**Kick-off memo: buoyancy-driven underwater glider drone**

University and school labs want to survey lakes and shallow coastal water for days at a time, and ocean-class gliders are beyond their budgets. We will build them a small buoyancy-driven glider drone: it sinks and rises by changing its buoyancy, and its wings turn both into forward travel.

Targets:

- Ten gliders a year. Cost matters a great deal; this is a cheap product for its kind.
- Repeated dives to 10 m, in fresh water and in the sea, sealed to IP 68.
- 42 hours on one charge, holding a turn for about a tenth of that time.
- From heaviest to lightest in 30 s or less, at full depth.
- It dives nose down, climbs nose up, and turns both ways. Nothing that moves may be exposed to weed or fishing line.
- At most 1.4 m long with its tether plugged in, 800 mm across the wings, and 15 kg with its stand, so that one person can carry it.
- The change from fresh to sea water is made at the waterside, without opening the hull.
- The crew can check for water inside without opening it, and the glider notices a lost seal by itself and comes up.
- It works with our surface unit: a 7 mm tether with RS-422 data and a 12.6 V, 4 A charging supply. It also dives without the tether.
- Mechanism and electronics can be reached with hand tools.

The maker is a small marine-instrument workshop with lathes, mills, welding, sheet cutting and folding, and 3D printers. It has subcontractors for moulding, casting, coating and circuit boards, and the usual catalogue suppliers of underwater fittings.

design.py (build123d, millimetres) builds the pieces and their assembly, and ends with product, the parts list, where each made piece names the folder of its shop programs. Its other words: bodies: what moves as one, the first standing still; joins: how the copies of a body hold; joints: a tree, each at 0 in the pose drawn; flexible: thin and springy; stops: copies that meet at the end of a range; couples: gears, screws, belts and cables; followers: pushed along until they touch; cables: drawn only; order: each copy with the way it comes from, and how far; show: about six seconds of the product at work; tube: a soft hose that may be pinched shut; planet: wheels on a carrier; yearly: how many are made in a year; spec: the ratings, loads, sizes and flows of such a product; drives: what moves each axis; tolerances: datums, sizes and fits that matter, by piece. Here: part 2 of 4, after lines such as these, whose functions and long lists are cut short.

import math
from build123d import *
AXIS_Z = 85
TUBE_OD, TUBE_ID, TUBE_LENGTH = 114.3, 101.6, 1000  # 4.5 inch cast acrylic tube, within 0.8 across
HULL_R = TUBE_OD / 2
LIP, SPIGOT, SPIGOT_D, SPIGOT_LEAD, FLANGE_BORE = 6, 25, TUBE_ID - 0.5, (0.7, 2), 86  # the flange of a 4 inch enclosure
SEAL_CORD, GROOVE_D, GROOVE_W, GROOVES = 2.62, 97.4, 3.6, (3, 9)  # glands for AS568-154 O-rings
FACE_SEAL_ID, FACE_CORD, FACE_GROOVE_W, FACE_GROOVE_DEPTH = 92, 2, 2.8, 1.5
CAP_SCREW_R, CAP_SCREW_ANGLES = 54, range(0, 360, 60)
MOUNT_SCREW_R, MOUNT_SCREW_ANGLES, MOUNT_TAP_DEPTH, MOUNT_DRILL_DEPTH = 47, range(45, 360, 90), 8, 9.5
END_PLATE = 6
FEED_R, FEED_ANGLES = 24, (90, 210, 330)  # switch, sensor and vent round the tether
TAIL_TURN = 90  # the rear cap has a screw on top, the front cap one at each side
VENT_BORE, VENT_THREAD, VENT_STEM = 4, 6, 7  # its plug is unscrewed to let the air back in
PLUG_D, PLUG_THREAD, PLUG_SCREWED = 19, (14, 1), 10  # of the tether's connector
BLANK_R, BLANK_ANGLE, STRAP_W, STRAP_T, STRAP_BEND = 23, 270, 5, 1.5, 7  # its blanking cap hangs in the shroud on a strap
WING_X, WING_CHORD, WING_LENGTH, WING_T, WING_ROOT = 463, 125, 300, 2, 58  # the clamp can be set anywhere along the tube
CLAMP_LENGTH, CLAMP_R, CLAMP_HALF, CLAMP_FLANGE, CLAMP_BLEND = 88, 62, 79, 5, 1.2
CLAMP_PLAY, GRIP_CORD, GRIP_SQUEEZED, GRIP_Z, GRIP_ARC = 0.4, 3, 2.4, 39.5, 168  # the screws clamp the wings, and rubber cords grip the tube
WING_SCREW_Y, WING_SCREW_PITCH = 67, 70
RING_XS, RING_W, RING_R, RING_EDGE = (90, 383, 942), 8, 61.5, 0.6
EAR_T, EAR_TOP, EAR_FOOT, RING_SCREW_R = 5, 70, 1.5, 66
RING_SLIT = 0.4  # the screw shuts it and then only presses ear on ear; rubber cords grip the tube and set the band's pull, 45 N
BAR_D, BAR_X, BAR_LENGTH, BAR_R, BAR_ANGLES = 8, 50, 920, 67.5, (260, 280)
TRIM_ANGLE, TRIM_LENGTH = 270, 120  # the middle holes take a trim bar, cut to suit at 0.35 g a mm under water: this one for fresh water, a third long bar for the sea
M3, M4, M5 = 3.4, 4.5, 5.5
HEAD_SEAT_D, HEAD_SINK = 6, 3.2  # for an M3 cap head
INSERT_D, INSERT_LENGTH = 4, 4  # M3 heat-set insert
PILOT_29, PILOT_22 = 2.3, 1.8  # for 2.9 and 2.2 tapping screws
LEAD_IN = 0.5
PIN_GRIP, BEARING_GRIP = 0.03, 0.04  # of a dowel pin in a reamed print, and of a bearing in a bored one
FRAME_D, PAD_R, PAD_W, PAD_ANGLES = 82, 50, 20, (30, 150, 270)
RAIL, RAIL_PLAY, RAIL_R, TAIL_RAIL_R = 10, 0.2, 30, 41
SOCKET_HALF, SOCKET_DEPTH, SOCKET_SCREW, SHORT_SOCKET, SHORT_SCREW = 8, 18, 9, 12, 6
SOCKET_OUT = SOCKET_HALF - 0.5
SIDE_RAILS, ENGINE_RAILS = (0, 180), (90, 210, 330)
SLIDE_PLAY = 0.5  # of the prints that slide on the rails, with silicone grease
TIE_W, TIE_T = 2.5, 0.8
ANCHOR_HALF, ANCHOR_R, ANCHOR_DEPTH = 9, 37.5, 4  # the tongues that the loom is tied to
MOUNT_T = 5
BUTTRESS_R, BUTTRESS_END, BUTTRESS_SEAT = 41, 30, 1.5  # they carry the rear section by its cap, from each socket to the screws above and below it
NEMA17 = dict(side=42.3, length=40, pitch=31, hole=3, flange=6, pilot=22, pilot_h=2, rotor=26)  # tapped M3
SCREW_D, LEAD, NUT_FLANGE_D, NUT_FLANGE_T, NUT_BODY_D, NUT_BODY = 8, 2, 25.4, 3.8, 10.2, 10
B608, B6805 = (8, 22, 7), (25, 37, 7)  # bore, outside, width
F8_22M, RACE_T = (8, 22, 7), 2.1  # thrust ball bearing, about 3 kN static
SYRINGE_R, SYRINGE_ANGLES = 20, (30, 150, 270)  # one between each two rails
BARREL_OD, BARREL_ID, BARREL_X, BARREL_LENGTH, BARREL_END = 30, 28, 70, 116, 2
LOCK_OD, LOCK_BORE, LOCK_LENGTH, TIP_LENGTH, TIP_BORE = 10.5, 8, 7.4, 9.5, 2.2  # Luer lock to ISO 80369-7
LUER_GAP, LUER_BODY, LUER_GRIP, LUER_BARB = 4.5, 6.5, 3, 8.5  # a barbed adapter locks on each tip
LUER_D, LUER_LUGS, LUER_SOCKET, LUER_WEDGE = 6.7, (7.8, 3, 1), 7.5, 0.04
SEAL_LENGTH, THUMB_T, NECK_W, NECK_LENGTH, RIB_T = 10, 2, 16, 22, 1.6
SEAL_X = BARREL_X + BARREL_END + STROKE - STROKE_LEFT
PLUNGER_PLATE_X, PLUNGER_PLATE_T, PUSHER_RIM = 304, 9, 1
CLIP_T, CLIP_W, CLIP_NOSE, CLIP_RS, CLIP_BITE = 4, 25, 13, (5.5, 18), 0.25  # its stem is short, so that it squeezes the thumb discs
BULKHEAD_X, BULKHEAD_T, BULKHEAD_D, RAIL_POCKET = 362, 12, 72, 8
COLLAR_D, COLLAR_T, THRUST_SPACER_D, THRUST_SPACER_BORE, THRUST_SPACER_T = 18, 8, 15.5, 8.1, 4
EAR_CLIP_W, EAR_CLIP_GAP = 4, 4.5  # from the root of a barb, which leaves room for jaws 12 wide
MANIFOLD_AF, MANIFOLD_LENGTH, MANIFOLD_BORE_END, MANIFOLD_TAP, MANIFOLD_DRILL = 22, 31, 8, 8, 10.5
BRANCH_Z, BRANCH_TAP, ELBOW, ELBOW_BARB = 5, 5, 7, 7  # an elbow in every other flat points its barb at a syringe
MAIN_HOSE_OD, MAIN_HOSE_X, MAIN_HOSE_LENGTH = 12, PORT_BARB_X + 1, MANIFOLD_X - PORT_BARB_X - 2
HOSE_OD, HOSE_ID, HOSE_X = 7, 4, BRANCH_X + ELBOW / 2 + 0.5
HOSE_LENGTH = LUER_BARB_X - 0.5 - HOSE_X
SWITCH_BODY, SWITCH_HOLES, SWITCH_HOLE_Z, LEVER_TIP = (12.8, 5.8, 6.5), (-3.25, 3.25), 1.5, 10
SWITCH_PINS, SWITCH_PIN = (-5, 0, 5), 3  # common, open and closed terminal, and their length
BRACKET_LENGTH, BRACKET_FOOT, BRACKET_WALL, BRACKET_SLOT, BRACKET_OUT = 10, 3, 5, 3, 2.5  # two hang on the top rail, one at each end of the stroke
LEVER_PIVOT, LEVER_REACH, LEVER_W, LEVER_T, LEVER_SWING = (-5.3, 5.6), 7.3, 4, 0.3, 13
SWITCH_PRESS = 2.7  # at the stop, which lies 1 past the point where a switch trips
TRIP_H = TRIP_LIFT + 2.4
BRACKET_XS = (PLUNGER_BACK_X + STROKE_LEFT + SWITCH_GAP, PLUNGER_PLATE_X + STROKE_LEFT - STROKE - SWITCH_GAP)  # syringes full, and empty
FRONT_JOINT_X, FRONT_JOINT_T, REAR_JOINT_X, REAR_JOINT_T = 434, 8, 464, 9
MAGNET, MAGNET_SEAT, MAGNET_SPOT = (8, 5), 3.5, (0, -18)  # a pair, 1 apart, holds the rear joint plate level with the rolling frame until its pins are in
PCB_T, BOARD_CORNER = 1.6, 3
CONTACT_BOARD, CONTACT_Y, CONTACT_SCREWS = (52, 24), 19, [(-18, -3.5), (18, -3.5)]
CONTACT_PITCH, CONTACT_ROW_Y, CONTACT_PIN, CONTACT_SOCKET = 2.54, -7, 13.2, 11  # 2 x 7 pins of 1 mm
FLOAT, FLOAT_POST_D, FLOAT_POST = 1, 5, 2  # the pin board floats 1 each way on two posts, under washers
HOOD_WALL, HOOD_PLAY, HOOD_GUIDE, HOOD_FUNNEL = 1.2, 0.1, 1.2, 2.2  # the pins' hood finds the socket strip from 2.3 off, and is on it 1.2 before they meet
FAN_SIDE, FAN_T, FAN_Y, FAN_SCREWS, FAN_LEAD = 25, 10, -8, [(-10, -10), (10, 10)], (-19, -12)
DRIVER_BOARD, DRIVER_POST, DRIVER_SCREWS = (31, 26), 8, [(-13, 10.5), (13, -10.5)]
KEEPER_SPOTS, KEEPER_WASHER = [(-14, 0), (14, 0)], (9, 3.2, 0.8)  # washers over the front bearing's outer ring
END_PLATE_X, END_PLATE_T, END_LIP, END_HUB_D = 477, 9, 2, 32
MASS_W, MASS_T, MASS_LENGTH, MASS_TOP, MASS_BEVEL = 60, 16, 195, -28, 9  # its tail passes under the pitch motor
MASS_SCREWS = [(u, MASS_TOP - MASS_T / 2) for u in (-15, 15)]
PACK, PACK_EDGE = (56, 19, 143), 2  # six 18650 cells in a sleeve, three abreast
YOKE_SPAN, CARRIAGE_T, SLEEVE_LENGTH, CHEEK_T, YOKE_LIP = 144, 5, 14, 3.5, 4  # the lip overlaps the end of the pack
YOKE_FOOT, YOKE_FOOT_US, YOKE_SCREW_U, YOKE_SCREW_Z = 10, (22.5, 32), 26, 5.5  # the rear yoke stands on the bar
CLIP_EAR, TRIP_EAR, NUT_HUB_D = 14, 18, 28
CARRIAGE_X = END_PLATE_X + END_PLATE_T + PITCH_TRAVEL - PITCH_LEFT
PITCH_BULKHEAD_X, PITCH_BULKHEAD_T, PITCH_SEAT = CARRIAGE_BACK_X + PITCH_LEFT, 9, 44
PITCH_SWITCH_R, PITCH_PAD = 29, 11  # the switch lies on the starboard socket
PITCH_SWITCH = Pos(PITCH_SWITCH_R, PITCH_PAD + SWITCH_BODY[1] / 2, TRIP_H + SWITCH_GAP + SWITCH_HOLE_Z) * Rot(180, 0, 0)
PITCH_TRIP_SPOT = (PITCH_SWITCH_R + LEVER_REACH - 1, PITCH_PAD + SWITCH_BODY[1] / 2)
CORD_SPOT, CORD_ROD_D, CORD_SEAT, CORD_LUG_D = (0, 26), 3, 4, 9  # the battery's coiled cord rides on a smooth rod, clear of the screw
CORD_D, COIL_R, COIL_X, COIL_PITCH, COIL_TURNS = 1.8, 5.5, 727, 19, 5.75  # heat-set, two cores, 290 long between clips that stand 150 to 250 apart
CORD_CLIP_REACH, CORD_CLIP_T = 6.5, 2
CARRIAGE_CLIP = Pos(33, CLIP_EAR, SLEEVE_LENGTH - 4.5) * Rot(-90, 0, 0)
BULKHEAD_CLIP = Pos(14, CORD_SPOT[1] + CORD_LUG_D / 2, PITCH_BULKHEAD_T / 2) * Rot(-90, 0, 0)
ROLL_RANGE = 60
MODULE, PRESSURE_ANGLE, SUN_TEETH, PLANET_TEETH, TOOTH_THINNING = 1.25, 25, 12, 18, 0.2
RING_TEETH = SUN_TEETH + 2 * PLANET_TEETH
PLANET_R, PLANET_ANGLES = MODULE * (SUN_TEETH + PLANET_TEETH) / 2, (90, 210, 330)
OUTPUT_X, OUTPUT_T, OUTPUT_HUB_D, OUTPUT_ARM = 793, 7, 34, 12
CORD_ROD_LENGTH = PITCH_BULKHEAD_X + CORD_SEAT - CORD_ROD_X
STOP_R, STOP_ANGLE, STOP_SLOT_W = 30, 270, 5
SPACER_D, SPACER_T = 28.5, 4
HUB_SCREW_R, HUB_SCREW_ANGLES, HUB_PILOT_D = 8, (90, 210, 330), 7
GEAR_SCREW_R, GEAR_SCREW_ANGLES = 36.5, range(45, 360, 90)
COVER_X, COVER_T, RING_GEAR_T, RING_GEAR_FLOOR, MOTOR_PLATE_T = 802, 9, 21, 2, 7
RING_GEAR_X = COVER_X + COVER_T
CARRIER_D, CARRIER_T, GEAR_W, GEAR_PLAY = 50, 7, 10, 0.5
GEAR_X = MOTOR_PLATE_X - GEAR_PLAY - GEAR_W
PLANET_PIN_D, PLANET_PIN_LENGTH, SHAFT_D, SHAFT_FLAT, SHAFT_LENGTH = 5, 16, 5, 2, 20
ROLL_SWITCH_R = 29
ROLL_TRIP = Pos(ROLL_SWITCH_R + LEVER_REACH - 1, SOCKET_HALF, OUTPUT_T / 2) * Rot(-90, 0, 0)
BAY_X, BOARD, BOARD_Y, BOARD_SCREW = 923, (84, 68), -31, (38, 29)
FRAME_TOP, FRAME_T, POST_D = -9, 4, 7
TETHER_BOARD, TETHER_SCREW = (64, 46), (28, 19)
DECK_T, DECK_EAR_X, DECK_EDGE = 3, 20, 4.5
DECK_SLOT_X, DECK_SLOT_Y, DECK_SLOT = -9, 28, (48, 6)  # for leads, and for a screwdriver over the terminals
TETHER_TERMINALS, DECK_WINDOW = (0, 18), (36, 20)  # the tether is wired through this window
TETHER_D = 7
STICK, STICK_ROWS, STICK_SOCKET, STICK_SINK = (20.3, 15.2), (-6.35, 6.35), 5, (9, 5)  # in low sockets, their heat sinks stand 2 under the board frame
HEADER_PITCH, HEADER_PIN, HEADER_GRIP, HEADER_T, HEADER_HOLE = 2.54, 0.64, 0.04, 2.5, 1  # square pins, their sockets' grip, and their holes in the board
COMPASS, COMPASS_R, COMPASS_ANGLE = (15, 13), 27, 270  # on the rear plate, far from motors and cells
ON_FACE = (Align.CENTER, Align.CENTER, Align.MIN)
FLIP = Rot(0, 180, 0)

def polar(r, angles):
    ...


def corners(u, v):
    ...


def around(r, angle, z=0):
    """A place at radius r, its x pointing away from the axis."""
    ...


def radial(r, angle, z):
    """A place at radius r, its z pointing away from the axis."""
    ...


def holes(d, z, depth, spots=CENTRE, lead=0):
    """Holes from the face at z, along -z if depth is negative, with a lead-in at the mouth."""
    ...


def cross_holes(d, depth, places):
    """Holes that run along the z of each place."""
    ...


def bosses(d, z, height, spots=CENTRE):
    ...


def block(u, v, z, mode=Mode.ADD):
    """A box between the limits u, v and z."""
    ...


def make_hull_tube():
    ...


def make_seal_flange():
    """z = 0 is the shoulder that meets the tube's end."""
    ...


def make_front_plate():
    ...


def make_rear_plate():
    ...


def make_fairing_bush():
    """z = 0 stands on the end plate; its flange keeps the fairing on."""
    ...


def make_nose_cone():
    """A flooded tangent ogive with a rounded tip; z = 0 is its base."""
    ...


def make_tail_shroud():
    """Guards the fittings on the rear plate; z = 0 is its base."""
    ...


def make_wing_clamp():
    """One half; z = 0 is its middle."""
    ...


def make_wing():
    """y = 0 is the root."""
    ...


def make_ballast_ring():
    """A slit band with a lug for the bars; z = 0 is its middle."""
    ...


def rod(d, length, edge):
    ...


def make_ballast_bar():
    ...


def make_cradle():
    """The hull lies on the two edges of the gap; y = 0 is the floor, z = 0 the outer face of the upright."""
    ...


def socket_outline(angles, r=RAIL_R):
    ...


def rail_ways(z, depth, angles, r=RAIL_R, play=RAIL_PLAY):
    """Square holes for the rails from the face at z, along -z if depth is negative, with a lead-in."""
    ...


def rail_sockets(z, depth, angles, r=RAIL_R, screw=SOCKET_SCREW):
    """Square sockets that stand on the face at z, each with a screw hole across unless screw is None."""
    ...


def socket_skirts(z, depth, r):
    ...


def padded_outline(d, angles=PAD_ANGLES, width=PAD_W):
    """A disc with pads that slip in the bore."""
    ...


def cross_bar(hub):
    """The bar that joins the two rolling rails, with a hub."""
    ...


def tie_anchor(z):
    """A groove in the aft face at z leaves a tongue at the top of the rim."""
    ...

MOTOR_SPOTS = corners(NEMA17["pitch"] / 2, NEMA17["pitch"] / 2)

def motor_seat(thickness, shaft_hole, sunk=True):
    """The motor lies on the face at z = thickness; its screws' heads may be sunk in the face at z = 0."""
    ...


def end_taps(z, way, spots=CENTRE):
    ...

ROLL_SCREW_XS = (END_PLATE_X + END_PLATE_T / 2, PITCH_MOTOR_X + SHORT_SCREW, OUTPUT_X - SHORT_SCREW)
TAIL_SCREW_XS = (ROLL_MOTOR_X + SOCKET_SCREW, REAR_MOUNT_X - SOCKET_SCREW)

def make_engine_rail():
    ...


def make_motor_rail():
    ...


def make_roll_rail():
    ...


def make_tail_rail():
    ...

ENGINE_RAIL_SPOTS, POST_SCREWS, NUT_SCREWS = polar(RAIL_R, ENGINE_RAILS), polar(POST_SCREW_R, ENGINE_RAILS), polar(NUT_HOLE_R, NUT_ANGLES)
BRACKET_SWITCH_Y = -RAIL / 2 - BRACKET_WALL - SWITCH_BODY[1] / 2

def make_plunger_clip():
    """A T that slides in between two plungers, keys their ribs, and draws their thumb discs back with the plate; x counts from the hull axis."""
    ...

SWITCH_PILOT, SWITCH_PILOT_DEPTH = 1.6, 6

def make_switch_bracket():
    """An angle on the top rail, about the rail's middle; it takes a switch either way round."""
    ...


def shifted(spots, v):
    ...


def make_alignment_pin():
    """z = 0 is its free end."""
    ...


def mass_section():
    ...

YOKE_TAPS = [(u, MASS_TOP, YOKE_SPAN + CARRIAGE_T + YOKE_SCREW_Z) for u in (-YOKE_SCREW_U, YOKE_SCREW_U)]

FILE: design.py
def make_pitch_mass():
    """Flat bar, bevelled to clear the tube; it is the carriage's backbone, and y counts from the hull axis."""
    with BuildPart() as mass:
        extrude(mass_section(), amount=MASS_LENGTH)
        end_taps(0, 1, MASS_SCREWS)
        cross_holes(3, MASS_T, [Pos(*spot) * Rot(90, 0, 0) for spot in YOKE_TAPS])
    return mass.part


def yoke():
    """Hangs one end of mass and pack from a sleeve on each rail; z = 0 is its outer face."""
    cheek, lip = PACK[0] / 2 + 0.5, PACK[0] / 2 - YOKE_LIP
    with BuildSketch() as outline:
        with Locations((0, MASS_TOP)):
            Rectangle(2 * (cheek + CHEEK_T), -MASS_TOP, align=(Align.CENTER, Align.MIN))
        with Locations((0, MASS_TOP + YOKE_LIP)):
            RectangleRounded(2 * lip, PACK[0], PACK[1] / 2, align=(Align.CENTER, Align.MIN), mode=Mode.SUBTRACT)
    extrude(outline.sketch, amount=CARRIAGE_T)
    for side in (-1, 1):
        block((side * cheek, side * (cheek + CHEEK_T)), (MASS_TOP, 0), (0, SLEEVE_LENGTH))
    extrude(socket_outline(SIDE_RAILS), amount=SLEEVE_LENGTH)


def sleeve_ways():
    rail_ways(SLEEVE_LENGTH, -SLEEVE_LENGTH, SIDE_RAILS, play=SLIDE_PLAY)


def make_carriage_plate():
    """The front yoke, screwed to the end of the bar; an ear on its starboard sleeve takes the cord's clip."""
    with BuildPart() as plate:
        yoke()
        extrude(mass_section(), amount=CARRIAGE_T)
        holes(M4, 0, CARRIAGE_T, MASS_SCREWS)
        block((RAIL_R - SOCKET_OUT, RAIL_R + SOCKET_OUT), (0, CLIP_EAR), (0, SLEEVE_LENGTH))
        sleeve_ways()
        cross_holes(PILOT_29, CLIP_EAR, [CARRIAGE_CLIP * FLIP])
    return plate.part


def make_nut_plate():
    """The rear yoke, with two feet, a bridge for the lead nut and an ear for the trip screw; it faces forward, so its x points to port."""
    u, v = PITCH_TRIP_SPOT
    with BuildPart() as plate:
        yoke()
        extrude(cross_bar(NUT_HUB_D), amount=CARRIAGE_T)
        for side in (-1, 1):
            block([side * limit for limit in YOKE_FOOT_US], (MASS_TOP, MASS_TOP + YOKE_LIP), (0, -YOKE_FOOT))
            with BuildSketch(Plane.YZ.offset(side * YOKE_FOOT_US[1])):
                Polygon((MASS_TOP + YOKE_LIP, 0), (MASS_TOP + YOKE_LIP, -YOKE_FOOT), (MASS_TOP + YOKE_LIP + YOKE_FOOT, 0), align=None)
            extrude(amount=2.5, dir=(-side, 0, 0))
            cross_holes(M3, YOKE_LIP, [Pos(side * YOKE_SCREW_U, MASS_TOP, -YOKE_SCREW_Z) * Rot(-90, 0, 0)])
        with BuildSketch():
            SlotCenterPoint((-u, TRIP_EAR / 2), (-u, v), 2 * (TRIP_EAR - v))
        extrude(amount=SLEEVE_LENGTH)
        sleeve_ways()
        holes(NUT_BODY_D + 0.2, CARRIAGE_T, -CARRIAGE_T, lead=0.3)
        holes(M3, 0, CARRIAGE_T, NUT_SCREWS)
        holes(PILOT_29, 0, SLEEVE_LENGTH, [(-u, v)])
    return plate.part


PITCH_SWITCH_SCREWS = [tuple((PITCH_SWITCH * Pos(u, SWITCH_BODY[1] / 2, SWITCH_HOLE_Z)).position) for u in SWITCH_HOLES]


def make_pitch_bulkhead():
    """A bracket on the rails, with a seat little larger than the motor; the lead nut's flange enters its middle at the aft stop."""
    u, top, _ = BULKHEAD_CLIP.position
    with BuildPart() as bulkhead:
        with BuildSketch():
            add(cross_bar(OUTPUT_HUB_D))
            RectangleRounded(PITCH_SEAT, PITCH_SEAT, 4)
            with Locations((-CORD_LUG_D / 2, 0)):
                RectangleRounded(u + CORD_LUG_D, top, 2, align=Align.MIN)
        extrude(amount=PITCH_BULKHEAD_T)
        block((RAIL_R - SOCKET_OUT - 1, RAIL_R + SOCKET_OUT), (0, PITCH_PAD), (0, PITCH_BULKHEAD_T))
        block((RAIL_R - SOCKET_OUT, RAIL_R + SOCKET_OUT), (0, PITCH_PAD), (0, PITCH_BULKHEAD_T + SHORT_SCREW - 2.5))
        rail_sockets(0, PITCH_BULKHEAD_T + SHORT_SOCKET, SIDE_RAILS, screw=PITCH_BULKHEAD_T + SHORT_SCREW)
        motor_seat(PITCH_BULKHEAD_T, NEMA17["pilot"], sunk=False)
        holes(NUT_FLANGE_D + 1.6, 0, NUT_FLANGE_T + 3.4)
        holes(CORD_ROD_D + 0.2, 0, CORD_SEAT, [CORD_SPOT], lead=LEAD_IN)
        cross_holes(PILOT_29, 9, [BULKHEAD_CLIP * FLIP])
        cross_holes(SWITCH_PILOT, PITCH_PAD, [Pos(*spot) * Rot(90, 0, 0) for spot in PITCH_SWITCH_SCREWS])
    return bulkhead.part


def make_roll_output_plate():
    """z = 0 is its front face; a screw in one shoulder works the roll switch, and the arm below carries the stop screw."""
    stop = polar(STOP_R, [STOP_ANGLE])
    with BuildPart() as plate:
        with BuildSketch():
            add(cross_bar(OUTPUT_HUB_D))
            RectangleRounded(ROLL_TRIP.position.X + 3.5, 2 * SOCKET_HALF, 1.5, align=(Align.MIN, Align.CENTER))
            SlotCenterPoint((0, -STOP_R / 2), stop[0], OUTPUT_ARM)
        extrude(amount=OUTPUT_T)
        rail_sockets(0, -SHORT_SOCKET, SIDE_RAILS, screw=SHORT_SCREW)
        holes(HUB_PILOT_D + 0.2, OUTPUT_T, -OUTPUT_T, lead=0.3)
        holes(M3, 0, OUTPUT_T, polar(HUB_SCREW_R, HUB_SCREW_ANGLES) + stop)
        holes(INSERT_D, 0, INSERT_LENGTH + 1, stop)
        cross_holes(PILOT_29, 11, [ROLL_TRIP * FLIP])
    return plate.part


# Roll gear


def gear_outline(teeth, addendum=0.9, dedendum=1.25, thinning=TOOTH_THINNING):
    """Involute teeth, one of them on +x."""
    alpha, pitch = math.radians(PRESSURE_ANGLE), MODULE * teeth / 2
    base, tip, root = pitch * math.cos(alpha), pitch + addendum * MODULE, pitch - dedendum * MODULE

    def flank(r, centre, side):
        roll = math.acos(min(base / r, 1))
        half = (math.pi * MODULE / 2 - thinning) / (2 * pitch) + math.tan(alpha) - alpha - math.tan(roll) + roll
        return polar(r, [centre + side * math.degrees(half)])[0]

    start = max(base, root)
    radii = [start + (tip - start) * (k / 4) ** 1.5 for k in range(5)]
    with BuildSketch() as outline:
        with BuildLine():
            for k in range(teeth):
                centre = 360 * k / teeth
                for side in (-1, 1):
                    Spline(*[flank(r, centre, side) for r in radii])
                    if root < base:
                        Line(flank(root, centre, side), flank(base, centre, side))
                RadiusArc(flank(tip, centre, -1), flank(tip, centre, 1), -tip)
                RadiusArc(flank(root, centre, 1), flank(root, centre + 360 / teeth, -1), -root)
        make_face()
    return outline.sketch


def shaft_section(play):
    """The D of a NEMA 17 shaft."""
    with BuildSketch() as section:
        Circle((SHAFT_D + play) / 2)
        with Locations((SHAFT_FLAT + play / 2, 0)):
            Rectangle(SHAFT_D, SHAFT_D, align=(Align.MIN, Align.CENTER), mode=Mode.SUBTRACT)
    return section.sketch


def make_sun_gear():
    """Pushed onto the D of the motor's shaft, between carrier and motor plate."""
    with BuildPart() as sun:
        extrude(gear_outline(SUN_TEETH), amount=GEAR_W, dir=(0, 0, 1))
        extrude(shaft_section(-PIN_GRIP), amount=GEAR_W, mode=Mode.SUBTRACT)
    return sun.part


def make_planet_gear():
    with BuildPart() as planet:
        extrude(gear_outline(PLANET_TEETH), amount=GEAR_W, dir=(0, 0, 1))
        holes(PLANET_PIN_D + 0.3, GEAR_W, -GEAR_W, lead=0.3)
    return planet.part


GEAR_SCREWS = polar(GEAR_SCREW_R, GEAR_SCREW_ANGLES)


def make_ring_gear():
    """The fixed ring is the gearbox's wall; its floor keeps the bearing and the planet pins in."""
    with BuildPart() as ring:
        with BuildSketch():
            Circle(FRAME_D / 2)
        extrude(amount=RING_GEAR_T)
        gaps = Rot(0, 0, 180 / RING_TEETH) * gear_outline(RING_TEETH, 1.2, 0.9, -TOOTH_THINNING)
        extrude(Pos(0, 0, RING_GEAR_FLOOR) * gaps, amount=RING_GEAR_T, dir=(0, 0, 1), mode=Mode.SUBTRACT)
        holes(B6805[1] - 4, 0, RING_GEAR_FLOOR)
        holes(M3, 0, RING_GEAR_T, GEAR_SCREWS)
    return ring.part


HUB_X = OUTPUT_X + OUTPUT_T
CARRIER_Z = GEAR_X - GEAR_PLAY - CARRIER_T - HUB_X


def make_planet_carrier():
    """z = 0 is the end of its hub."""
    with BuildPart() as carrier:
        bosses(B6805[0], 0, CARRIER_Z)
        bosses(HUB_PILOT_D, 0, -4)
        chamfer(carrier.edges().filter_by(GeomType.CIRCLE).sort_by(Axis.Z)[0], LEAD_IN)
        bosses(SPACER_D, SPACER_T + B6805[2], CARRIER_Z - SPACER_T - B6805[2])
        bosses(CARRIER_D, CARRIER_Z, CARRIER_T)
        holes(PLANET_PIN_D - PIN_GRIP, CARRIER_Z + CARRIER_T, -CARRIER_T, polar(PLANET_R, PLANET_ANGLES), lead=0.3)
        holes(SHAFT_D + 2, CARRIER_Z + CARRIER_T, -4)
        holes(INSERT_D, 0, 7, polar(HUB_SCREW_R, HUB_SCREW_ANGLES))
    return carrier.part


SPACER_BORE = B6805[0] + 0.2


def make_hub_spacer():
    with BuildPart() as spacer:
        bosses(SPACER_D, 0, SPACER_T)
        holes(SPACER_BORE, 0, SPACER_T, lead=0.3)
    return spacer.part


ROLL_SWITCH = Rot(0, 0, ROLL_RANGE) * Pos(ROLL_SWITCH_R, SOCKET_HALF + TRIP_H - SWITCH_PRESS + LEVER_TIP, -SWITCH_BODY[1] / 2) * Rot(90, 0, 0)
ROLL_SWITCH_SCREWS = [tuple((ROLL_SWITCH * Pos(u, 0, SWITCH_HOLE_Z)).position)[:2] for u in SWITCH_HOLES]


def make_gear_cover():
    """The ends of its slot stop the roll before the wires are strained."""
    swing = ROLL_RANGE - math.degrees((STOP_SLOT_W - 3) / 2 / STOP_R)
    with BuildPart() as cover:
        with BuildSketch():
            Circle(FRAME_D / 2)
            SlotArc(Edge.make_three_point_arc(*polar(STOP_R, (STOP_ANGLE - swing, STOP_ANGLE, STOP_ANGLE + swing))), STOP_SLOT_W, mode=Mode.SUBTRACT)
        extrude(amount=COVER_T)
        holes(B6805[1] - BEARING_GRIP, COVER_T, -B6805[2], lead=LEAD_IN)
        holes(B6805[1] - 4, 0, COVER_T)
        holes(INSERT_D, 0, COVER_T, GEAR_SCREWS)
        holes(SWITCH_PILOT, 0, SWITCH_PILOT_DEPTH, ROLL_SWITCH_SCREWS)
    return cover.part


def make_roll_motor_plate():
    """Stands on a pad in the bore, and has an ear for each tail rail."""
    with BuildPart() as plate:
        with BuildSketch():
            add(padded_outline(FRAME_D, [270]))
            add(socket_outline(SIDE_RAILS, TAIL_RAIL_R))
        extrude(amount=MOTOR_PLATE_T)
        rail_sockets(MOTOR_PLATE_T, SOCKET_DEPTH, SIDE_RAILS, TAIL_RAIL_R)
        motor_seat(MOTOR_PLATE_T, SHAFT_D + 3)
        holes(M3, 0, MOTOR_PLATE_T, GEAR_SCREWS)
        tie_anchor(MOTOR_PLATE_T)
    return plate.part


# Tail frame and electronics


def make_rear_mount():
    """Held by its cap alone, the rear section bends each socket with 4.4 N m when the carriage is forward."""
    r, screws = PAD_R - 0.3, polar(MOUNT_SCREW_R, MOUNT_SCREW_ANGLES)
    slope = [(SOCKET_HALF, -SOCKET_DEPTH), (BUTTRESS_END, -BUTTRESS_SEAT), (TAIL_RAIL_R, -BUTTRESS_SEAT), (TAIL_RAIL_R + BUTTRESS_SEAT, 0)]
    with BuildPart() as mount:
        with BuildSketch():
            Circle(r)
            Circle(BUTTRESS_R, mode=Mode.SUBTRACT)
            Rectangle(2 * r, RAIL + RAIL_PLAY + 2 * LEAD_IN, mode=Mode.SUBTRACT)
        extrude(amount=-SOCKET_DEPTH)
        with BuildSketch(Plane.YZ):
            Polygon(*[(-v, z) for v, z in reversed(slope)], *slope, align=None)
        extrude(amount=r, both=True, mode=Mode.INTERSECT)
        with BuildSketch():
            Circle(PAD_R + 0.4)
            Circle(BUTTRESS_R, mode=Mode.SUBTRACT)
            add(socket_outline(SIDE_RAILS, TAIL_RAIL_R))
        extrude(amount=MOUNT_T)
        rail_sockets(0, -SOCKET_DEPTH, SIDE_RAILS, TAIL_RAIL_R)
        socket_skirts(0, -SOCKET_DEPTH, r)
        cross_holes(HEAD_SEAT_D, r, [Pos(u, SOCKET_HALF, -SOCKET_SCREW) * Rot(-90, 0, 0) for u in (-TAIL_RAIL_R, TAIL_RAIL_R)])
        block((-TAIL_RAIL_R, TAIL_RAIL_R), (SOCKET_HALF, r), (HEAD_SEAT_D / 2 - SOCKET_SCREW, -SOCKET_DEPTH), Mode.SUBTRACT)
        holes(M3, -BUTTRESS_SEAT, BUTTRESS_SEAT + MOUNT_T, screws)
    return mount.part


def make_autopilot_deck():
    """Lies on the rails, x along the hull; the boards hang from its posts, and its top is free for an optional autopilot."""
    drop = RAIL / 2 - FRAME_TOP
    with BuildPart() as deck:
        with BuildSketch():
            RectangleRounded(BOARD[0], 2 * BOARD_SCREW[1] + POST_D + 1, 3)
            with Locations((-BOARD[0] / 2, 0)):
                RectangleRounded(BOARD[0] / 2 + DECK_EAR_X + DECK_EDGE, 2 * (TAIL_RAIL_R + DECK_EDGE), 3, align=(Align.MIN, Align.CENTER))
            with Locations((DECK_SLOT_X, -DECK_SLOT_Y), (DECK_SLOT_X, DECK_SLOT_Y)):
                SlotOverall(*DECK_SLOT, mode=Mode.SUBTRACT)
            with Locations((TETHER_TERMINALS[0], DECK_SLOT_Y + DECK_SLOT[1] / 2)):
                RectangleRounded(*DECK_WINDOW, 2, align=(Align.CENTER, Align.MAX), mode=Mode.SUBTRACT)
        extrude(amount=DECK_T)
        bosses(POST_D + 0.6, 0, -drop, corners(*BOARD_SCREW))
        holes(INSERT_D, -drop, 10, corners(*BOARD_SCREW))
        holes(M3, 0, DECK_T, corners(DECK_EAR_X, TAIL_RAIL_R))
    return deck.part


def make_board_frame():
    """Carries the tether board over the control board; z = 0 is its top."""
    u, v = BOARD_SCREW
    with BuildPart() as frame:
        with BuildSketch():
            Rectangle(2 * u, TETHER_BOARD[1] + 2)
            with Locations((-u, 0), (u, 0)):
                SlotCenterToCenter(2 * v, POST_D + 0.6, rotation=90)
            RectangleRounded(2 * TETHER_SCREW[0] - 8, 2 * TETHER_SCREW[1] + 2, 2, mode=Mode.SUBTRACT)
            with Locations((u - 2.5, 0)):
                RectangleRounded(6, 24, 1, mode=Mode.SUBTRACT)
        extrude(amount=-FRAME_T)
        bosses(POST_D, -FRAME_T, BOARD_Y + PCB_T - FRAME_TOP + FRAME_T, corners(u, v))
        holes(M3, 0, BOARD_Y - FRAME_TOP, corners(u, v))
        holes(INSERT_D, 0, -FRAME_T, corners(*TETHER_SCREW))
    return frame.part


def make_control_board():
    with BuildPart() as board:
        with BuildSketch():
            RectangleRounded(*BOARD, BOARD_CORNER)
        extrude(amount=PCB_T)
        holes(3.2, 0, PCB_T, corners(*BOARD_SCREW))
    return board.part


def make_cord_rod():
    return rod(CORD_ROD_D, CORD_ROD_LENGTH, LEAD_IN)


# Bought parts

HEADS = {3: (5.5, 3, 2.5), 4: (7, 4, 3)}  # ISO 4762: across, high, key
NUTS = {3: (5.5, 2.4), 4: (7, 3.2), 10: (16, 5)}  # across flats, high
LOCK_NUTS = {3: 4, 4: 5}  # high, with the nylon collar


def hexagon(af, z, height, mode=Mode.ADD):
    with BuildSketch(Plane.XY.offset(z)) as section:
        RegularPolygon(af / 2, 6, major_radius=False)
    extrude(section.sketch, amount=height, mode=mode)


def make_cap_screw(d, length):
    across, high, key = HEADS[d]
    with BuildPart() as screw:
        bosses(across, 0, high)
        chamfer(screw.edges().sort_by(Axis.Z)[-1], 0.08 * d)
        bosses(d, 0, -length)
        hexagon(key, high, -0.55 * high, Mode.SUBTRACT)
    return screw.part


def domed_screw(d, length, across, high):
    with BuildPart() as screw:
        with BuildSketch(Plane.XZ):
            with BuildLine():
                Polyline((across / 4, high), (0, high), (0, -length), (d / 2, -length), (d / 2, 0), (across / 2, 0), (across / 2, high / 4))
                RadiusArc((across / 2, high / 4), (across / 4, high), -across / 2)
            make_face()
        revolve(axis=Axis.Z)
        hexagon(0.6 * d, high, -0.6 * high, Mode.SUBTRACT)
    return screw.part


def make_button_screw(d, length):
    return domed_screw(d, length, 1.9 * d, 0.55 * d)


def make_tapping_screw(d, length):
    with BuildPart() as screw:
        with BuildSketch(Plane.XZ):
            Polygon((0, -length), (0.1 * d, -length), (d / 2, 0.8 * d - length), (d / 2, 0), (0.95 * d, 0), (0.95 * d, 0.48 * d), (0.63 * d, 0.83 * d), (0, 0.83 * d), align=None)
        revolve(axis=Axis.Z)
        for u, v in ((0.5, 0.12), (0.12, 0.5)):
            block((-u * d, u * d), (-v * d, v * d), (0.4 * d, d), Mode.SUBTRACT)
    return screw.part


def make_set_screw(d, length):
    with BuildPart() as screw:
        bosses(d, 0, -length)
        chamfer(screw.edges().sort_by(Axis.Z)[0], 0.12 * d)
        hexagon(d / 2, 0, -1.5, Mode.SUBTRACT)
    return screw.part


def make_nut(d):
    af, high = NUTS[d]
    with BuildPart() as nut:
        hexagon(af, 0, high)
        holes(d, 0, high)
    return nut.part

def make_lock_nut(d):
    af, high = NUTS[d]
    with BuildPart() as nut:
        hexagon(af, 0, high)
        bosses(0.94 * af, high, LOCK_NUTS[d] - high)
        chamfer(nut.edges().sort_by(Axis.Z)[-1], 0.4)
        holes(d, 0, LOCK_NUTS[d])
    return nut.part


def sleeve(outside, bore, length):
    with BuildPart() as ring:
        bosses(outside, 0, length)
        holes(bore, 0, length)
    return ring.part


def make_insert():
    return sleeve(INSERT_D, 3, -INSERT_LENGTH)


def make_o_ring(bore, cord):
    with BuildPart() as ring:
        Torus((bore + cord) / 2, cord / 2)
    return ring.part


def make_grip_cord():
    with BuildPart() as cord:
        with BuildSketch(Plane.XZ.rotated((0, 0, 90 - GRIP_ARC / 2))):
            with Locations((HULL_R + GRIP_SQUEEZED / 2, 0)):
                Circle(GRIP_CORD / 2)
        revolve(axis=Axis.Z, revolution_arc=GRIP_ARC)
    return cord.part


def ball_row(bearing, play, mode):
    bore, outside, width = bearing
    with Locations((0, 0, width / 2)):
        Torus((bore + outside) / 4, (outside - bore) / 8 + play, mode=mode)


def make_inner_ring(bearing):
    bore, outside, width = bearing
    with BuildPart() as ring:
        add(sleeve(bore + 0.32 * (outside - bore), bore, width))
        ball_row(bearing, 0.03, Mode.SUBTRACT)
    return ring.part


def make_outer_ring(bearing):
    """With its shields, and the row of balls as one ring."""
    bore, outside, width = bearing
    with BuildPart() as ring:
        add(sleeve(outside, bore + 0.365 * (outside - bore), width))
        ball_row(bearing, 0, Mode.ADD)
    return ring.part


def thrust_balls(play, mode):
    bore, outside, width = F8_22M
    with Locations((0, 0, width / 2)):
        Torus((bore + outside) / 4, width / 4 + play, mode=mode)


def make_shaft_washer():
    """The turning race of the thrust bearing; z = 0 takes the thrust."""
    bore, outside, _ = F8_22M
    with BuildPart() as race:
        add(sleeve(outside - 0.2, bore, RACE_T))
        thrust_balls(0.03, Mode.SUBTRACT)
    return race.part


def make_housing_washer():
    """The fixed race, with the caged balls as one ring."""
    bore, outside, width = F8_22M
    with BuildPart() as race:
        bosses(outside, width, -RACE_T)
        holes(bore + 0.2, width, -RACE_T)
        thrust_balls(0, Mode.ADD)
    return race.part


def anchor_tie(top):
    """Round a tongue and the wires on it; top runs over them from starboard to port."""
    with BuildPart() as tie:
        with BuildSketch():
            inside = Polygon((-ANCHOR_HALF, ANCHOR_R), (ANCHOR_HALF, ANCHOR_R), *top, align=None)
            offset(amount=TIE_T)
            with Locations((0, ANCHOR_R)):
                Rectangle(4, 3, align=(Align.CENTER, Align.MAX))
            add(inside, mode=Mode.SUBTRACT)
        extrude(amount=TIE_W)
    return tie.part


def make_loom_tie():
    return anchor_tie([(ANCHOR_HALF, 44), (4.5, 48.8), (-4.5, 48.8), (-ANCHOR_HALF, 44)])


def make_trunk_tie():
    return anchor_tie([(ANCHOR_HALF, 40.5), (3.5, 45.6), (-3.5, 45.6), (-ANCHOR_HALF, 40.5)])


def make_rail_tie():
    """Round a rail and the wires on top of it."""
    half = RAIL / 2
    with BuildPart() as tie:
        with BuildSketch():
            inside = Polygon((-half, -half), (half, -half), (half, half), (-0.5, half + 4), (-half, half + 4), align=None)
            offset(amount=TIE_T)
            with Locations((-2, -half)):
                Rectangle(4, 3, align=(Align.CENTER, Align.MAX))
            add(inside, mode=Mode.SUBTRACT)
        extrude(amount=TIE_W)
    return tie.part


def make_cord_clip():
    """A P-clip; z = 0 is its underside, and the cord runs along y."""
    with BuildPart() as clip:
        with BuildSketch(Plane.XZ):
            with Locations((-CORD_CLIP_REACH, CORD_D + CORD_CLIP_T / 2)):
                Circle(CORD_D + CORD_CLIP_T / 2)
            with Locations((-CORD_CLIP_REACH, 0)):
                Rectangle(CORD_CLIP_REACH + 3.5, CORD_CLIP_T, align=Align.MIN)
            with Locations((-CORD_CLIP_REACH, CORD_D + CORD_CLIP_T / 2)):
                Circle(CORD_D, mode=Mode.SUBTRACT)
        extrude(amount=3.5, both=True)
        holes(3.2, 0, CORD_CLIP_T)
    return clip.part


def make_hose_clip(hose):
    """An ear clip, drawn as crimped into the hose."""
    with BuildPart() as clip:
        bosses(hose + 0.7, 0, EAR_CLIP_W)
        block((hose / 2, hose / 2 + 2), (-1.5, 1.5), (0, EAR_CLIP_W))
        holes(hose - 0.3, 0, EAR_CLIP_W)
    return clip.part


def rotor_drum(nema, gap=0, mode=Mode.ADD):
    with Locations((0, 0, nema["length"] / 2)):
        Cylinder(nema["rotor"] / 2 + gap, nema["length"] - 22 + 2 * gap, mode=mode)


def make_stepper(nema, shaft):
    """z = 0 is the mounting face; the body lies behind it."""
    side, length = nema["side"], nema["length"]
    with BuildPart() as motor:
        for z, high, corner in ((0, 9, 0.08), (9, length - 19, 0.16), (length - 10, 10, 0.08)):
            with BuildSketch(Plane.XY.offset(z)) as section:
                Rectangle(side, side)
                chamfer(section.vertices(), corner * side)
            extrude(amount=high)
        bosses(nema["pilot"], 0, -nema["pilot_h"])
        block((-6, 6), (side / 2, side / 2 + 4), (length - 9, length - 2))
        holes(nema["hole"], 0, nema["flange"], MOTOR_SPOTS)
        holes(shaft + 0.1, -nema["pilot_h"], length - 4)
        rotor_drum(nema, 0.2, Mode.SUBTRACT)
    return motor.part


def make_lead_screw(nema, length):
    with BuildPart() as screw:
        bosses(SCREW_D, -length, length + nema["length"] - 8)
        chamfer(screw.edges().sort_by(Axis.Z)[0], 1)
        rotor_drum(nema)
    return screw.part


def make_roll_shaft():
    with BuildPart() as shaft:
        bosses(SHAFT_D, -SHAFT_LENGTH, SHAFT_LENGTH + NEMA17["length"] - 8)
        block((SHAFT_FLAT, SHAFT_D), (-SHAFT_D, SHAFT_D), (-SHAFT_LENGTH, -4), Mode.SUBTRACT)
        rotor_drum(NEMA17)
    return shaft.part


def make_lead_nut():
    """z = 0 is the front of its flange."""
    with BuildPart() as nut:
        bosses(NUT_FLANGE_D, 0, NUT_FLANGE_T)
        bosses(NUT_BODY_D, -NUT_BODY, NUT_BODY + NUT_FLANGE_T + 1.5)
        holes(SCREW_D, -NUT_BODY, NUT_BODY + NUT_FLANGE_T + 1.5)
        holes(M3, 0, NUT_FLANGE_T, NUT_SCREWS)
    return nut.part


def make_thrust_collar():
    """Its thread takes the thrust; a screw across the slit locks it."""
    with BuildPart() as collar:
        bosses(COLLAR_D, 0, COLLAR_T)
        chamfer(collar.edges().filter_by(GeomType.CIRCLE), LEAD_IN)
        holes(SCREW_D, 0, COLLAR_T)
        block((0, COLLAR_D), (-0.5, 0.5), (0, COLLAR_T), Mode.SUBTRACT)
        with Locations(Pos(6.5, -3, COLLAR_T / 2) * Rot(-90, 0, 0)):
            Cylinder(1.25, 6, align=ON_FACE)
        cross_holes(4.6, COLLAR_D, [Pos(6.5, 3, COLLAR_T / 2) * Rot(-90, 0, 0)])
    return collar.part


def luer(z):
    """The 6% taper, 4 across at its tip, at z from the barrel's front wall."""
    return 2 + 0.03 * (z + TIP_LENGTH)


def make_syringe_barrel():
    """z = 0 is its front wall."""
    with BuildPart() as barrel:  # sold with finger flanges, which are cut off before fitting
        with BuildSketch(Plane.XZ):
            outside, bore, way = BARREL_OD / 2, BARREL_ID / 2, TIP_BORE / 2
            tip = [(way, -TIP_LENGTH), (luer(-TIP_LENGTH), -TIP_LENGTH), (luer(0), 0)]
            collar = [(LOCK_BORE / 2, 0), (LOCK_BORE / 2, -LOCK_LENGTH), (LOCK_OD / 2, -LOCK_LENGTH), (LOCK_OD / 2, 0)]
            Polygon(*tip, *collar, (outside, 0), (outside, BARREL_LENGTH), (bore, BARREL_LENGTH), (bore, BARREL_END), (way, BARREL_END), align=None)
        revolve(axis=Axis.Z)
    return barrel.part


def make_luer_adapter():
    """z = 0 is the mouth of its socket; the barb points to +z."""
    root, mouth, floor = LUER_BODY + LUER_GRIP, luer(-LUER_GAP) - LUER_WEDGE / 2, luer(-LUER_GAP - LUER_SOCKET) - LUER_WEDGE / 2
    with BuildPart() as adapter:
        with BuildSketch(Plane.XZ):
            nipple = [(HOSE_ID / 2, root), (HOSE_ID / 2, root + LUER_BARB - 3), (2.4, root + LUER_BARB - 2.5), (1.7, root + LUER_BARB), (0, root + LUER_BARB)]
            Polygon((0, 0), (LUER_D / 2, 0), (LUER_D / 2, root), *nipple, align=None)
        revolve(axis=Axis.Z)
        hexagon(8, LUER_BODY, LUER_GRIP)
        with BuildSketch():
            Circle(LUER_LUGS[0] / 2)
            Rectangle(*LUER_LUGS[:2], mode=Mode.INTERSECT)
        extrude(amount=LUER_LUGS[2])
        Cone(mouth, floor, LUER_SOCKET, align=ON_FACE, mode=Mode.SUBTRACT)
        holes(TIP_BORE, 0, root + LUER_BARB)
    return adapter.part


def make_plunger_seal():
    with BuildPart() as seal:
        with BuildSketch(Plane.XZ):
            r, end = BARREL_ID / 2, SEAL_LENGTH
            Polygon((0, 0), (r, 0), (r, 2.5), (r - 1, 3.5), (r - 1, end - 3.5), (r, end - 2.5), (r, end), (0, end), align=None)
        revolve(axis=Axis.Z)
    return seal.part


def make_plunger():
    """z = 0 is the back of its seal."""
    length = PLUNGER_PLATE_X - SEAL_X - SEAL_LENGTH
    wide, neck = BARREL_ID / 2 - 0.6, NECK_W / 2
    with BuildPart() as plunger:
        bosses(2 * wide, 0, 2)
        side = [(wide, 2), (wide, length - NECK_LENGTH - 12), (neck, length - NECK_LENGTH), (neck, length - THUMB_T)]
        with BuildSketch(Plane.XZ, Plane.YZ):
            Polygon(*side, *[(-u, z) for u, z in reversed(side)], align=None)
        extrude(amount=RIB_T / 2, both=True)
        bosses(BARREL_ID, length, -THUMB_T)
    return plunger.part


def make_hose_barb():
    """An elbow that swivels on its M5 stud, with a captive sealing washer; z = 0 is its seat, and the barb points to -x."""
    rise, root = SYRINGE_R - MANIFOLD_AF / 2, ELBOW / 2
    with BuildPart() as fitting:
        bosses(5, 0, -3.5)
        hexagon(ELBOW, 0, 3)
        bosses(ELBOW - 1, 3, rise - root - 3)
        block((-root, root), (-root, root), (rise - root, rise + root))
        with BuildSketch(Plane.XY.offset(rise)):
            Polygon((-root, 0), (-root, HOSE_ID / 2), (2.5 - root - ELBOW_BARB, HOSE_ID / 2), (2 - root - ELBOW_BARB, 2.3), (-root - ELBOW_BARB, 1.8), (-root - ELBOW_BARB, 0), align=None)
        revolve(axis=Axis((0, 0, rise), (1, 0, 0)))
        holes(2.5, -3.5, rise + 5.2)
        cross_holes(2.4, root + ELBOW_BARB, [Pos(0, 0, rise) * Rot(0, -90, 0)])
    return fitting.part


FEED_HEAD, FEED_SHANK = 8, 18


def feed_through():
    """An M10 hull fitting; z = 0 is the underside of its head."""
    hexagon(16, 0, FEED_HEAD)
    bosses(10, 0, -FEED_SHANK)


def make_tether_socket():
    with BuildPart() as socket:
        feed_through()
        bosses(PLUG_THREAD[0], FEED_HEAD, PLUG_SCREWED + 2)
    return socket.part


PLUG_LENGTH = 68


def make_tether_plug():
    with BuildPart() as plug:
        with BuildSketch(Plane.XZ):
            Polygon((0, 0), (PLUG_D / 2, 0), (PLUG_D / 2, 22), (8, 24), (8, 34), (TETHER_D / 2 + 1, PLUG_LENGTH), (0, PLUG_LENGTH), align=None)
        revolve(axis=Axis.Z)
        holes(PLUG_THREAD[0], 0, PLUG_SCREWED)
    return plug.part


def make_blanking_cap():
    """Takes the plug's place for a free dive; z = 0 is the eye of its strap, on the socket's neck."""
    top, turn = 2 * STRAP_BEND + STRAP_T, BLANK_R + PLUG_D / 2 + 1
    with BuildPart() as cap:
        with BuildSketch(Plane.XZ):
            with BuildLine():
                Line((0, STRAP_T / 2), (turn, STRAP_T / 2))
                TangentArc((turn, STRAP_T / 2), (turn, top - STRAP_T / 2), tangent=(1, 0))
                Line((turn, top - STRAP_T / 2), (BLANK_R, top - STRAP_T / 2))
            trace(line_width=STRAP_T)
        extrude(amount=STRAP_W / 2, both=True)
        bosses(PLUG_D, 0, STRAP_T)
        holes(PLUG_THREAD[0], 0, STRAP_T)
        bosses(PLUG_D, top, -PLUG_SCREWED - 3, [(BLANK_R, 0)])
        holes(PLUG_THREAD[0], top - 3, -PLUG_SCREWED, [(BLANK_R, 0)])
    return cap.part


def make_pressure_sensor():
    with BuildPart() as sensor:
        feed_through()
        holes(4, FEED_HEAD, -3)
    return sensor.part


def fluted_knob():
    """Stands on the head of a hull fitting."""
    bosses(8, FEED_HEAD, 2)
    bosses(15, FEED_HEAD + 2, 8)
    holes(3, FEED_HEAD + 2, 8, polar(8.2, range(0, 360, 45)))


def make_power_switch():
    with BuildPart() as switch:
        feed_through()
        fluted_knob()
    return switch.part


def make_vent():
    with BuildPart() as vent:
        feed_through()
        holes(VENT_BORE, FEED_HEAD, -FEED_HEAD - FEED_SHANK)
        holes(VENT_THREAD, FEED_HEAD, -VENT_STEM - 2)
    return vent.part


def make_vent_plug():
    with BuildPart() as plug:  # its O-ring and check valve are left out
        fluted_knob()
        bosses(VENT_THREAD, FEED_HEAD, -VENT_STEM)
    return plug.part


def make_end_switch():
    """z = 0 is its base."""
    with BuildPart() as switch:
        Box(*SWITCH_BODY, align=ON_FACE)
        u, z = LEVER_PIVOT
        block((u - 0.6, LEVER_REACH), (-LEVER_W / 2 - 0.1, LEVER_W / 2 + 0.1), (z - 0.6, SWITCH_BODY[2]), Mode.SUBTRACT)
        cross_holes(0.9, SWITCH_BODY[1], [Pos(u, -SWITCH_BODY[1] / 2, z) * Rot(-90, 0, 0)])
        with Locations(*[(u, 0, -SWITCH_PIN) for u in SWITCH_PINS]):
            Box(0.5, 0.9, SWITCH_PIN, align=ON_FACE)
        cross_holes(2.1, SWITCH_BODY[1], [Pos(u, -SWITCH_BODY[1] / 2, SWITCH_HOLE_Z) * Rot(-90, 0, 0) for u in SWITCH_HOLES])
    return switch.part


def make_switch_lever():
    u, z = LEVER_PIVOT
    with BuildPart() as lever:
        with BuildSketch(Plane.XZ):
            underside = [(u, z - LEVER_T / 2), (LEVER_REACH, LEVER_TIP - LEVER_T)]
            Polygon(*underside, *[(u, z + LEVER_T) for u, z in reversed(underside)], align=None)
        extrude(amount=LEVER_W / 2, both=True)
        with Locations(Pos(u, 0, z) * Rot(90, 0, 0)):
            Cylinder(0.4, SWITCH_BODY[1] - 0.4)
    return lever.part


def module(size, screws, parts, hole=2.4):
    """A bought circuit board, its underside at z = 0, with parts given as x, y, length, width, height."""
    with BuildPart() as board:
        with BuildSketch():
            RectangleRounded(*size, 1.5)
        extrude(amount=PCB_T)
        if screws:
            holes(hole, 0, PCB_T, screws)
        for u, v, length, width, height in parts:
            block((u - length / 2, u + length / 2), (v - width / 2, v + width / 2), (PCB_T, PCB_T + height))
    return board.part


def make_battery_pack():
    width, height, length = PACK
    with BuildPart() as pack:
        with BuildSketch():
            SlotOverall(width, height)
        extrude(amount=length)
        fillet(pack.faces().filter_by(Plane.XY).edges(), PACK_EDGE)
    return pack.part


def make_engine_driver():
    return module(DRIVER_BOARD, DRIVER_SCREWS, [(0, 0, 7, 7, 1), (11.5, 7, 7, 8, 7), (-1, 10, 16, 5, 5), (-4, -9, 20, 6, 7)])


def make_tether_board():
    parts = [(*TETHER_TERMINALS, 30, 7, 9), (21, 9, 7, 8, 9), (-3, 0, 6, 5, 1.6), (8, -6, 7, 7, 4), (9, 5, 7, 7, 4), (3, -19, 11, 5, 5), (17, -19, 11, 5, 5), (-14, -19, 18, 2.5, 8)]
    return module(TETHER_BOARD, corners(*TETHER_SCREW), parts, 3.2)


def make_compass():
    return module(COMPASS, [], [(1, -2.5, 3, 3, 1), (1, 3, 3.8, 3.6, 1), (-5.5, 0, 2.5, 10, 2.5)])


STICK_PINS = [((k - 3.5) * HEADER_PITCH, 0) for k in range(8)]


def header_pins(spots, side, z, length, mode):
    with Locations(*[(u, v, z - length) for u, v in spots]):
        Box(side, side, length, align=ON_FACE, mode=mode)


def make_driver_socket():
    with BuildPart() as strip:
        Box(STICK[0], HEADER_T, STICK_SOCKET, align=ON_FACE)
        header_pins(STICK_PINS, HEADER_PIN - HEADER_GRIP, STICK_SOCKET, STICK_SOCKET - 1, Mode.SUBTRACT)
    return strip.part


def make_stepper_driver():
    """With its two headers and its heat sink; z = 0 lies on the sockets."""
    (side, high), top = STICK_SINK, HEADER_T + PCB_T
    with BuildPart() as stick:
        with Locations((0, 0, HEADER_T)):
            Box(*STICK, PCB_T, align=ON_FACE)
        with Locations(*[(0, v) for v in STICK_ROWS]):
            Box(STICK[0], HEADER_T, HEADER_T, align=ON_FACE)
        header_pins([spot for v in STICK_ROWS for spot in shifted(STICK_PINS, v)], HEADER_PIN, 0, 3, Mode.ADD)
        with Locations((0, 0, top)):
            Box(side, side, high, align=ON_FACE)
        with Locations(*[(u, 0, top + 1.5) for u in (-3, -1, 1, 3)]):
            Box(1.2, side, high, align=ON_FACE, mode=Mode.SUBTRACT)
    return stick.part


def make_fan():
    with BuildPart() as fan:
        with BuildSketch():
            RectangleRounded(FAN_SIDE, FAN_SIDE, 2)
            Circle(FAN_SIDE / 2 - 1.2, mode=Mode.SUBTRACT)
            Circle(6)
            with PolarLocations(8.5, 7):
                Rectangle(7, 2, rotation=25)
        extrude(amount=FAN_T)
        holes(2.4, 0, FAN_T, corners(10, 10))
    return fan.part


CONTACTS = [((k - 3) * CONTACT_PITCH, side * CONTACT_PITCH / 2) for k in range(7) for side in (-1, 1)]
CONTACT_STRIP = (7 * CONTACT_PITCH, 2 * CONTACT_PITCH)


def make_contact_pins():
    """The pins stand in a hood, whose funnel centres it on the socket strip."""
    throat = CONTACT_PIN + HOOD_GUIDE
    mouth = throat + HOOD_FUNNEL
    outside = [(0, HOOD_WALL), (throat - 0.5, HOOD_WALL), (mouth - 1, HOOD_FUNNEL + 0.7), (mouth, HOOD_FUNNEL + 0.7)]
    inside = [(HEADER_T, 0), (throat, 0), (mouth, HOOD_FUNNEL)]
    with BuildPart() as header:
        for rows, mode in ((outside, Mode.ADD), (inside, Mode.SUBTRACT)):
            for z, more in rows:
                with BuildSketch(Plane.XY.offset(z)):
                    Rectangle(*[side + 2 * (HOOD_PLAY + more) for side in CONTACT_STRIP])
            loft(ruled=True, mode=mode)
        bosses(1, 0, CONTACT_PIN, CONTACTS)
    return header.part


def make_contact_sockets():
    with BuildPart() as header:
        Box(*CONTACT_STRIP, CONTACT_SOCKET, align=ON_FACE)
        holes(1, CONTACT_SOCKET, 1 - CONTACT_SOCKET, CONTACTS, lead=0.4)
    return header.part


# Places

HULL = Location(Plane(origin=(0, 0, AXIS_Z), x_dir=(0, 1, 0), z_dir=(1, 0, 0)))


def at(x, r=0, angle=0):
    return HULL * around(r, angle, x)


def on(x, spot):
    return HULL * Pos(*spot, x)


def rim(x, r, angle):
    return HULL * radial(r, angle, x)


def bay(height, spot=(0, 0)):
    return Pos(BAY_X + spot[0], spot[1], AXIS_Z + height)


def rail_head(x, r, angle, above=True):
    """The seat of a screw across a socket on a side rail."""
    side = 1 if (angle == 0) == above else -1
    return at(x, r, angle) * Pos(0, side * SOCKET_HALF) * Rot(-90 * side, 0, 0)


CAPS = (at(0), at(TUBE_LENGTH, 0, TAIL_TURN) * FLIP)
CAP_OUT = LIP + END_PLATE
CAP_SEATS = [cap * around(CAP_SCREW_R, a, -CAP_OUT) * FLIP for cap in CAPS for a in CAP_SCREW_ANGLES]
TAIL_X = TUBE_LENGTH + CAP_OUT
FEEDS = [at(-LIP), at(TAIL_X), *[at(TAIL_X, FEED_R, a) for a in FEED_ANGLES]]
WING_BOLTS = [Pos(WING_X + x, y, AXIS_Z) for x, y in corners(WING_SCREW_PITCH / 2, WING_SCREW_Y)]
WING_GRIP = WING_T / 2 + CLAMP_FLANGE
GRIP_CORDS = [*[at(WING_X + z, 0, a) for a in (0, 180) for z in (-GRIP_Z, GRIP_Z)], *[at(x, 0, a) for x in RING_XS for a in (90, 270)]]
RING_BOLTS = [on(x, (0, RING_SCREW_R)) * Rot(0, -90, 0) for x in RING_XS]
RING_GRIP = RING_SLIT / 2 + EAR_T
BAR_SET = [*[(x, a) for x in RING_XS for a in BAR_ANGLES], (RING_XS[-1], TRIM_ANGLE)]
RAIL_STATIONS = [(FRONT_JOINT_X - SOCKET_SCREW, RAIL_R), *[(x, RAIL_R) for x in ROLL_SCREW_XS], *[(x, TAIL_RAIL_R) for x in TAIL_SCREW_XS]]
UNDER_SWITCH = (ROLL_SCREW_XS[1], 0)  # this one goes in from below
RAIL_SCREWS = [rail_head(x, r, a, (x, a) != UNDER_SWITCH) for x, r in RAIL_STATIONS for a in SIDE_RAILS]
CLIP_X = PLUNGER_PLATE_X - THUMB_T - CLIP_T
THRUST_X = BULKHEAD_X - F8_22M[2]
COLLAR_X = THRUST_X - THRUST_SPACER_T - COLLAR_T
TOP, RAIL_OUT = ENGINE_RAILS[0], RAIL_R + RAIL / 2
BRACKETS = [at(x, RAIL_R, TOP) for x in BRACKET_XS]
FULL_SWITCH, EMPTY_SWITCH = [b * Pos(BRACKET_OUT, BRACKET_SWITCH_Y) * way * Pos(0, 0, -SWITCH_HOLE_Z) for b, way in zip(BRACKETS, (FLIP, Rot(0, 0, 180)))]
SWITCHES = [FULL_SWITCH, at(PITCH_BULKHEAD_X) * PITCH_SWITCH, at(COVER_X) * ROLL_SWITCH, EMPTY_SWITCH]
SWITCH_HEADS = [s * Pos(u, side * SWITCH_BODY[1] / 2, SWITCH_HOLE_Z) * Rot(-90 * side, 0, 0) for s, side in zip(SWITCHES, (-1, -1, -1, 1)) for u in SWITCH_HOLES]
JOINT_BACK_X = FRONT_JOINT_X + FRONT_JOINT_T
CONTACT_BOARDS = [on(JOINT_BACK_X, (0, CONTACT_Y)), on(REAR_JOINT_X, (0, CONTACT_Y)) * FLIP]
FLOAT_POSTS = [CONTACT_BOARDS[1] * Pos(*spot, FLOAT_POST) for spot in CONTACT_SCREWS]
CONTACT_HEADS = [*[CONTACT_BOARDS[0] * Pos(*spot, PCB_T) for spot in CONTACT_SCREWS], *[post * Pos(0, 0, KEEPER_WASHER[2]) for post in FLOAT_POSTS]]
DRIVER_X = FRONT_JOINT_X - DRIVER_POST - PCB_T
JOURNAL_X = REAR_JOINT_X + REAR_JOINT_T
JOURNAL_FACES = [at(REAR_JOINT_X) * FLIP, at(END_PLATE_X + END_PLATE_T)]
WASHER = (12, 4.3, 1)
KEEPERS = [on(END_PLATE_X + END_PLATE_T, spot) for spot in KEEPER_SPOTS]
CORD_CLIPS = [at(CARRIAGE_X) * CARRIAGE_CLIP, at(PITCH_BULKHEAD_X) * BULKHEAD_CLIP]
PACK_Y = MASS_TOP + PACK[1] / 2
ROLL_STOP = at(OUTPUT_X, STOP_R, STOP_ANGLE) * FLIP
ROLL_BEARING_X = RING_GEAR_X - B6805[2]
PLUG_X = TAIL_X + FEED_HEAD + 2

if __name__ == "__main__":
    flange, clamp, wing, ballast_ring, bar, cradle = make_seal_flange(), make_wing_clamp(), make_wing(), make_ballast_ring(), make_ballast_bar(), make_cradle()
    barrel, seal, plunger, clip, bracket = make_syringe_barrel(), make_plunger_seal(), make_plunger(), make_plunger_clip(), make_switch_bracket()
    engine_rail, motor_rail, roll_rail, tail_rail = make_engine_rail(), make_motor_rail(), make_roll_rail(), make_tail_rail()
    planet, lead_nut, cord_clip = make_planet_gear(), make_lead_nut(), make_cord_clip()
    tube_seal, face_seal, feed_seal = make_o_ring(GROOVE_D, SEAL_CORD), make_o_ring(FACE_SEAL_ID, FACE_CORD), make_o_ring(10, 1.5)
    hose_barb, hose, small_clip, large_clip = make_hose_barb(), sleeve(HOSE_OD, HOSE_ID, HOSE_LENGTH), make_hose_clip(HOSE_OD), make_hose_clip(MAIN_HOSE_OD)
    rail_tie, driver_socket, stepper_driver = make_rail_tie(), make_driver_socket(), make_stepper_driver()
    switch, lever, insert, washer = make_end_switch(), make_switch_lever(), make_insert(), sleeve(*WASHER)
    pin, planet_pin, set_m3 = make_alignment_pin(), rod(PLANET_PIN_D, PLANET_PIN_LENGTH, 0.5), make_set_screw(3, 4)
    m3, m4 = {n: make_cap_screw(3, n) for n in (6, 8, 12, 14, 16, 25, 30, 35)}, {n: make_cap_screw(4, n) for n in (8, 14, 20)}
    button = {n: make_button_screw(4, n) for n in (10, 18)}
    feed_nut, lock_nut = make_nut(10), {d: make_lock_nut(d) for d in LOCK_NUTS}
    tapping = {size: make_tapping_screw(*size) for size in ((2, 10), (2.2, 9.5), (2.2, 16), (2.9, 9.5))}
    keeper, cord, limiter, adapter, magnet = sleeve(*KEEPER_WASHER), make_grip_cord(), make_fairing_bush(), make_luer_adapter(), rod(*MAGNET, 0.15)

    assembly = Compound(children=[
        at(0) * make_hull_tube(),  # Hull tube-1
        *[cap * flange for cap in CAPS],  # Seal flange
        *[cap * Pos(0, 0, z + GROOVE_W / 2) * tube_seal for cap in CAPS for z in GROOVES],  # Tube seal
        *[cap * Pos(0, 0, FACE_GROOVE_DEPTH / 2 - LIP) * face_seal for cap in CAPS],  # Face seal
        at(-CAP_OUT) * make_front_plate(),  # Front plate-1
        at(TUBE_LENGTH + LIP, 0, TAIL_TURN) * make_rear_plate(),  # Rear plate-1
        at(-CAP_OUT) * FLIP * make_nose_cone(),  # Nose cone-1
        at(TAIL_X, 0, TAIL_TURN) * make_tail_shroud(),  # Tail shroud-1
        *[seat * limiter for seat in CAP_SEATS],  # Fairing bush
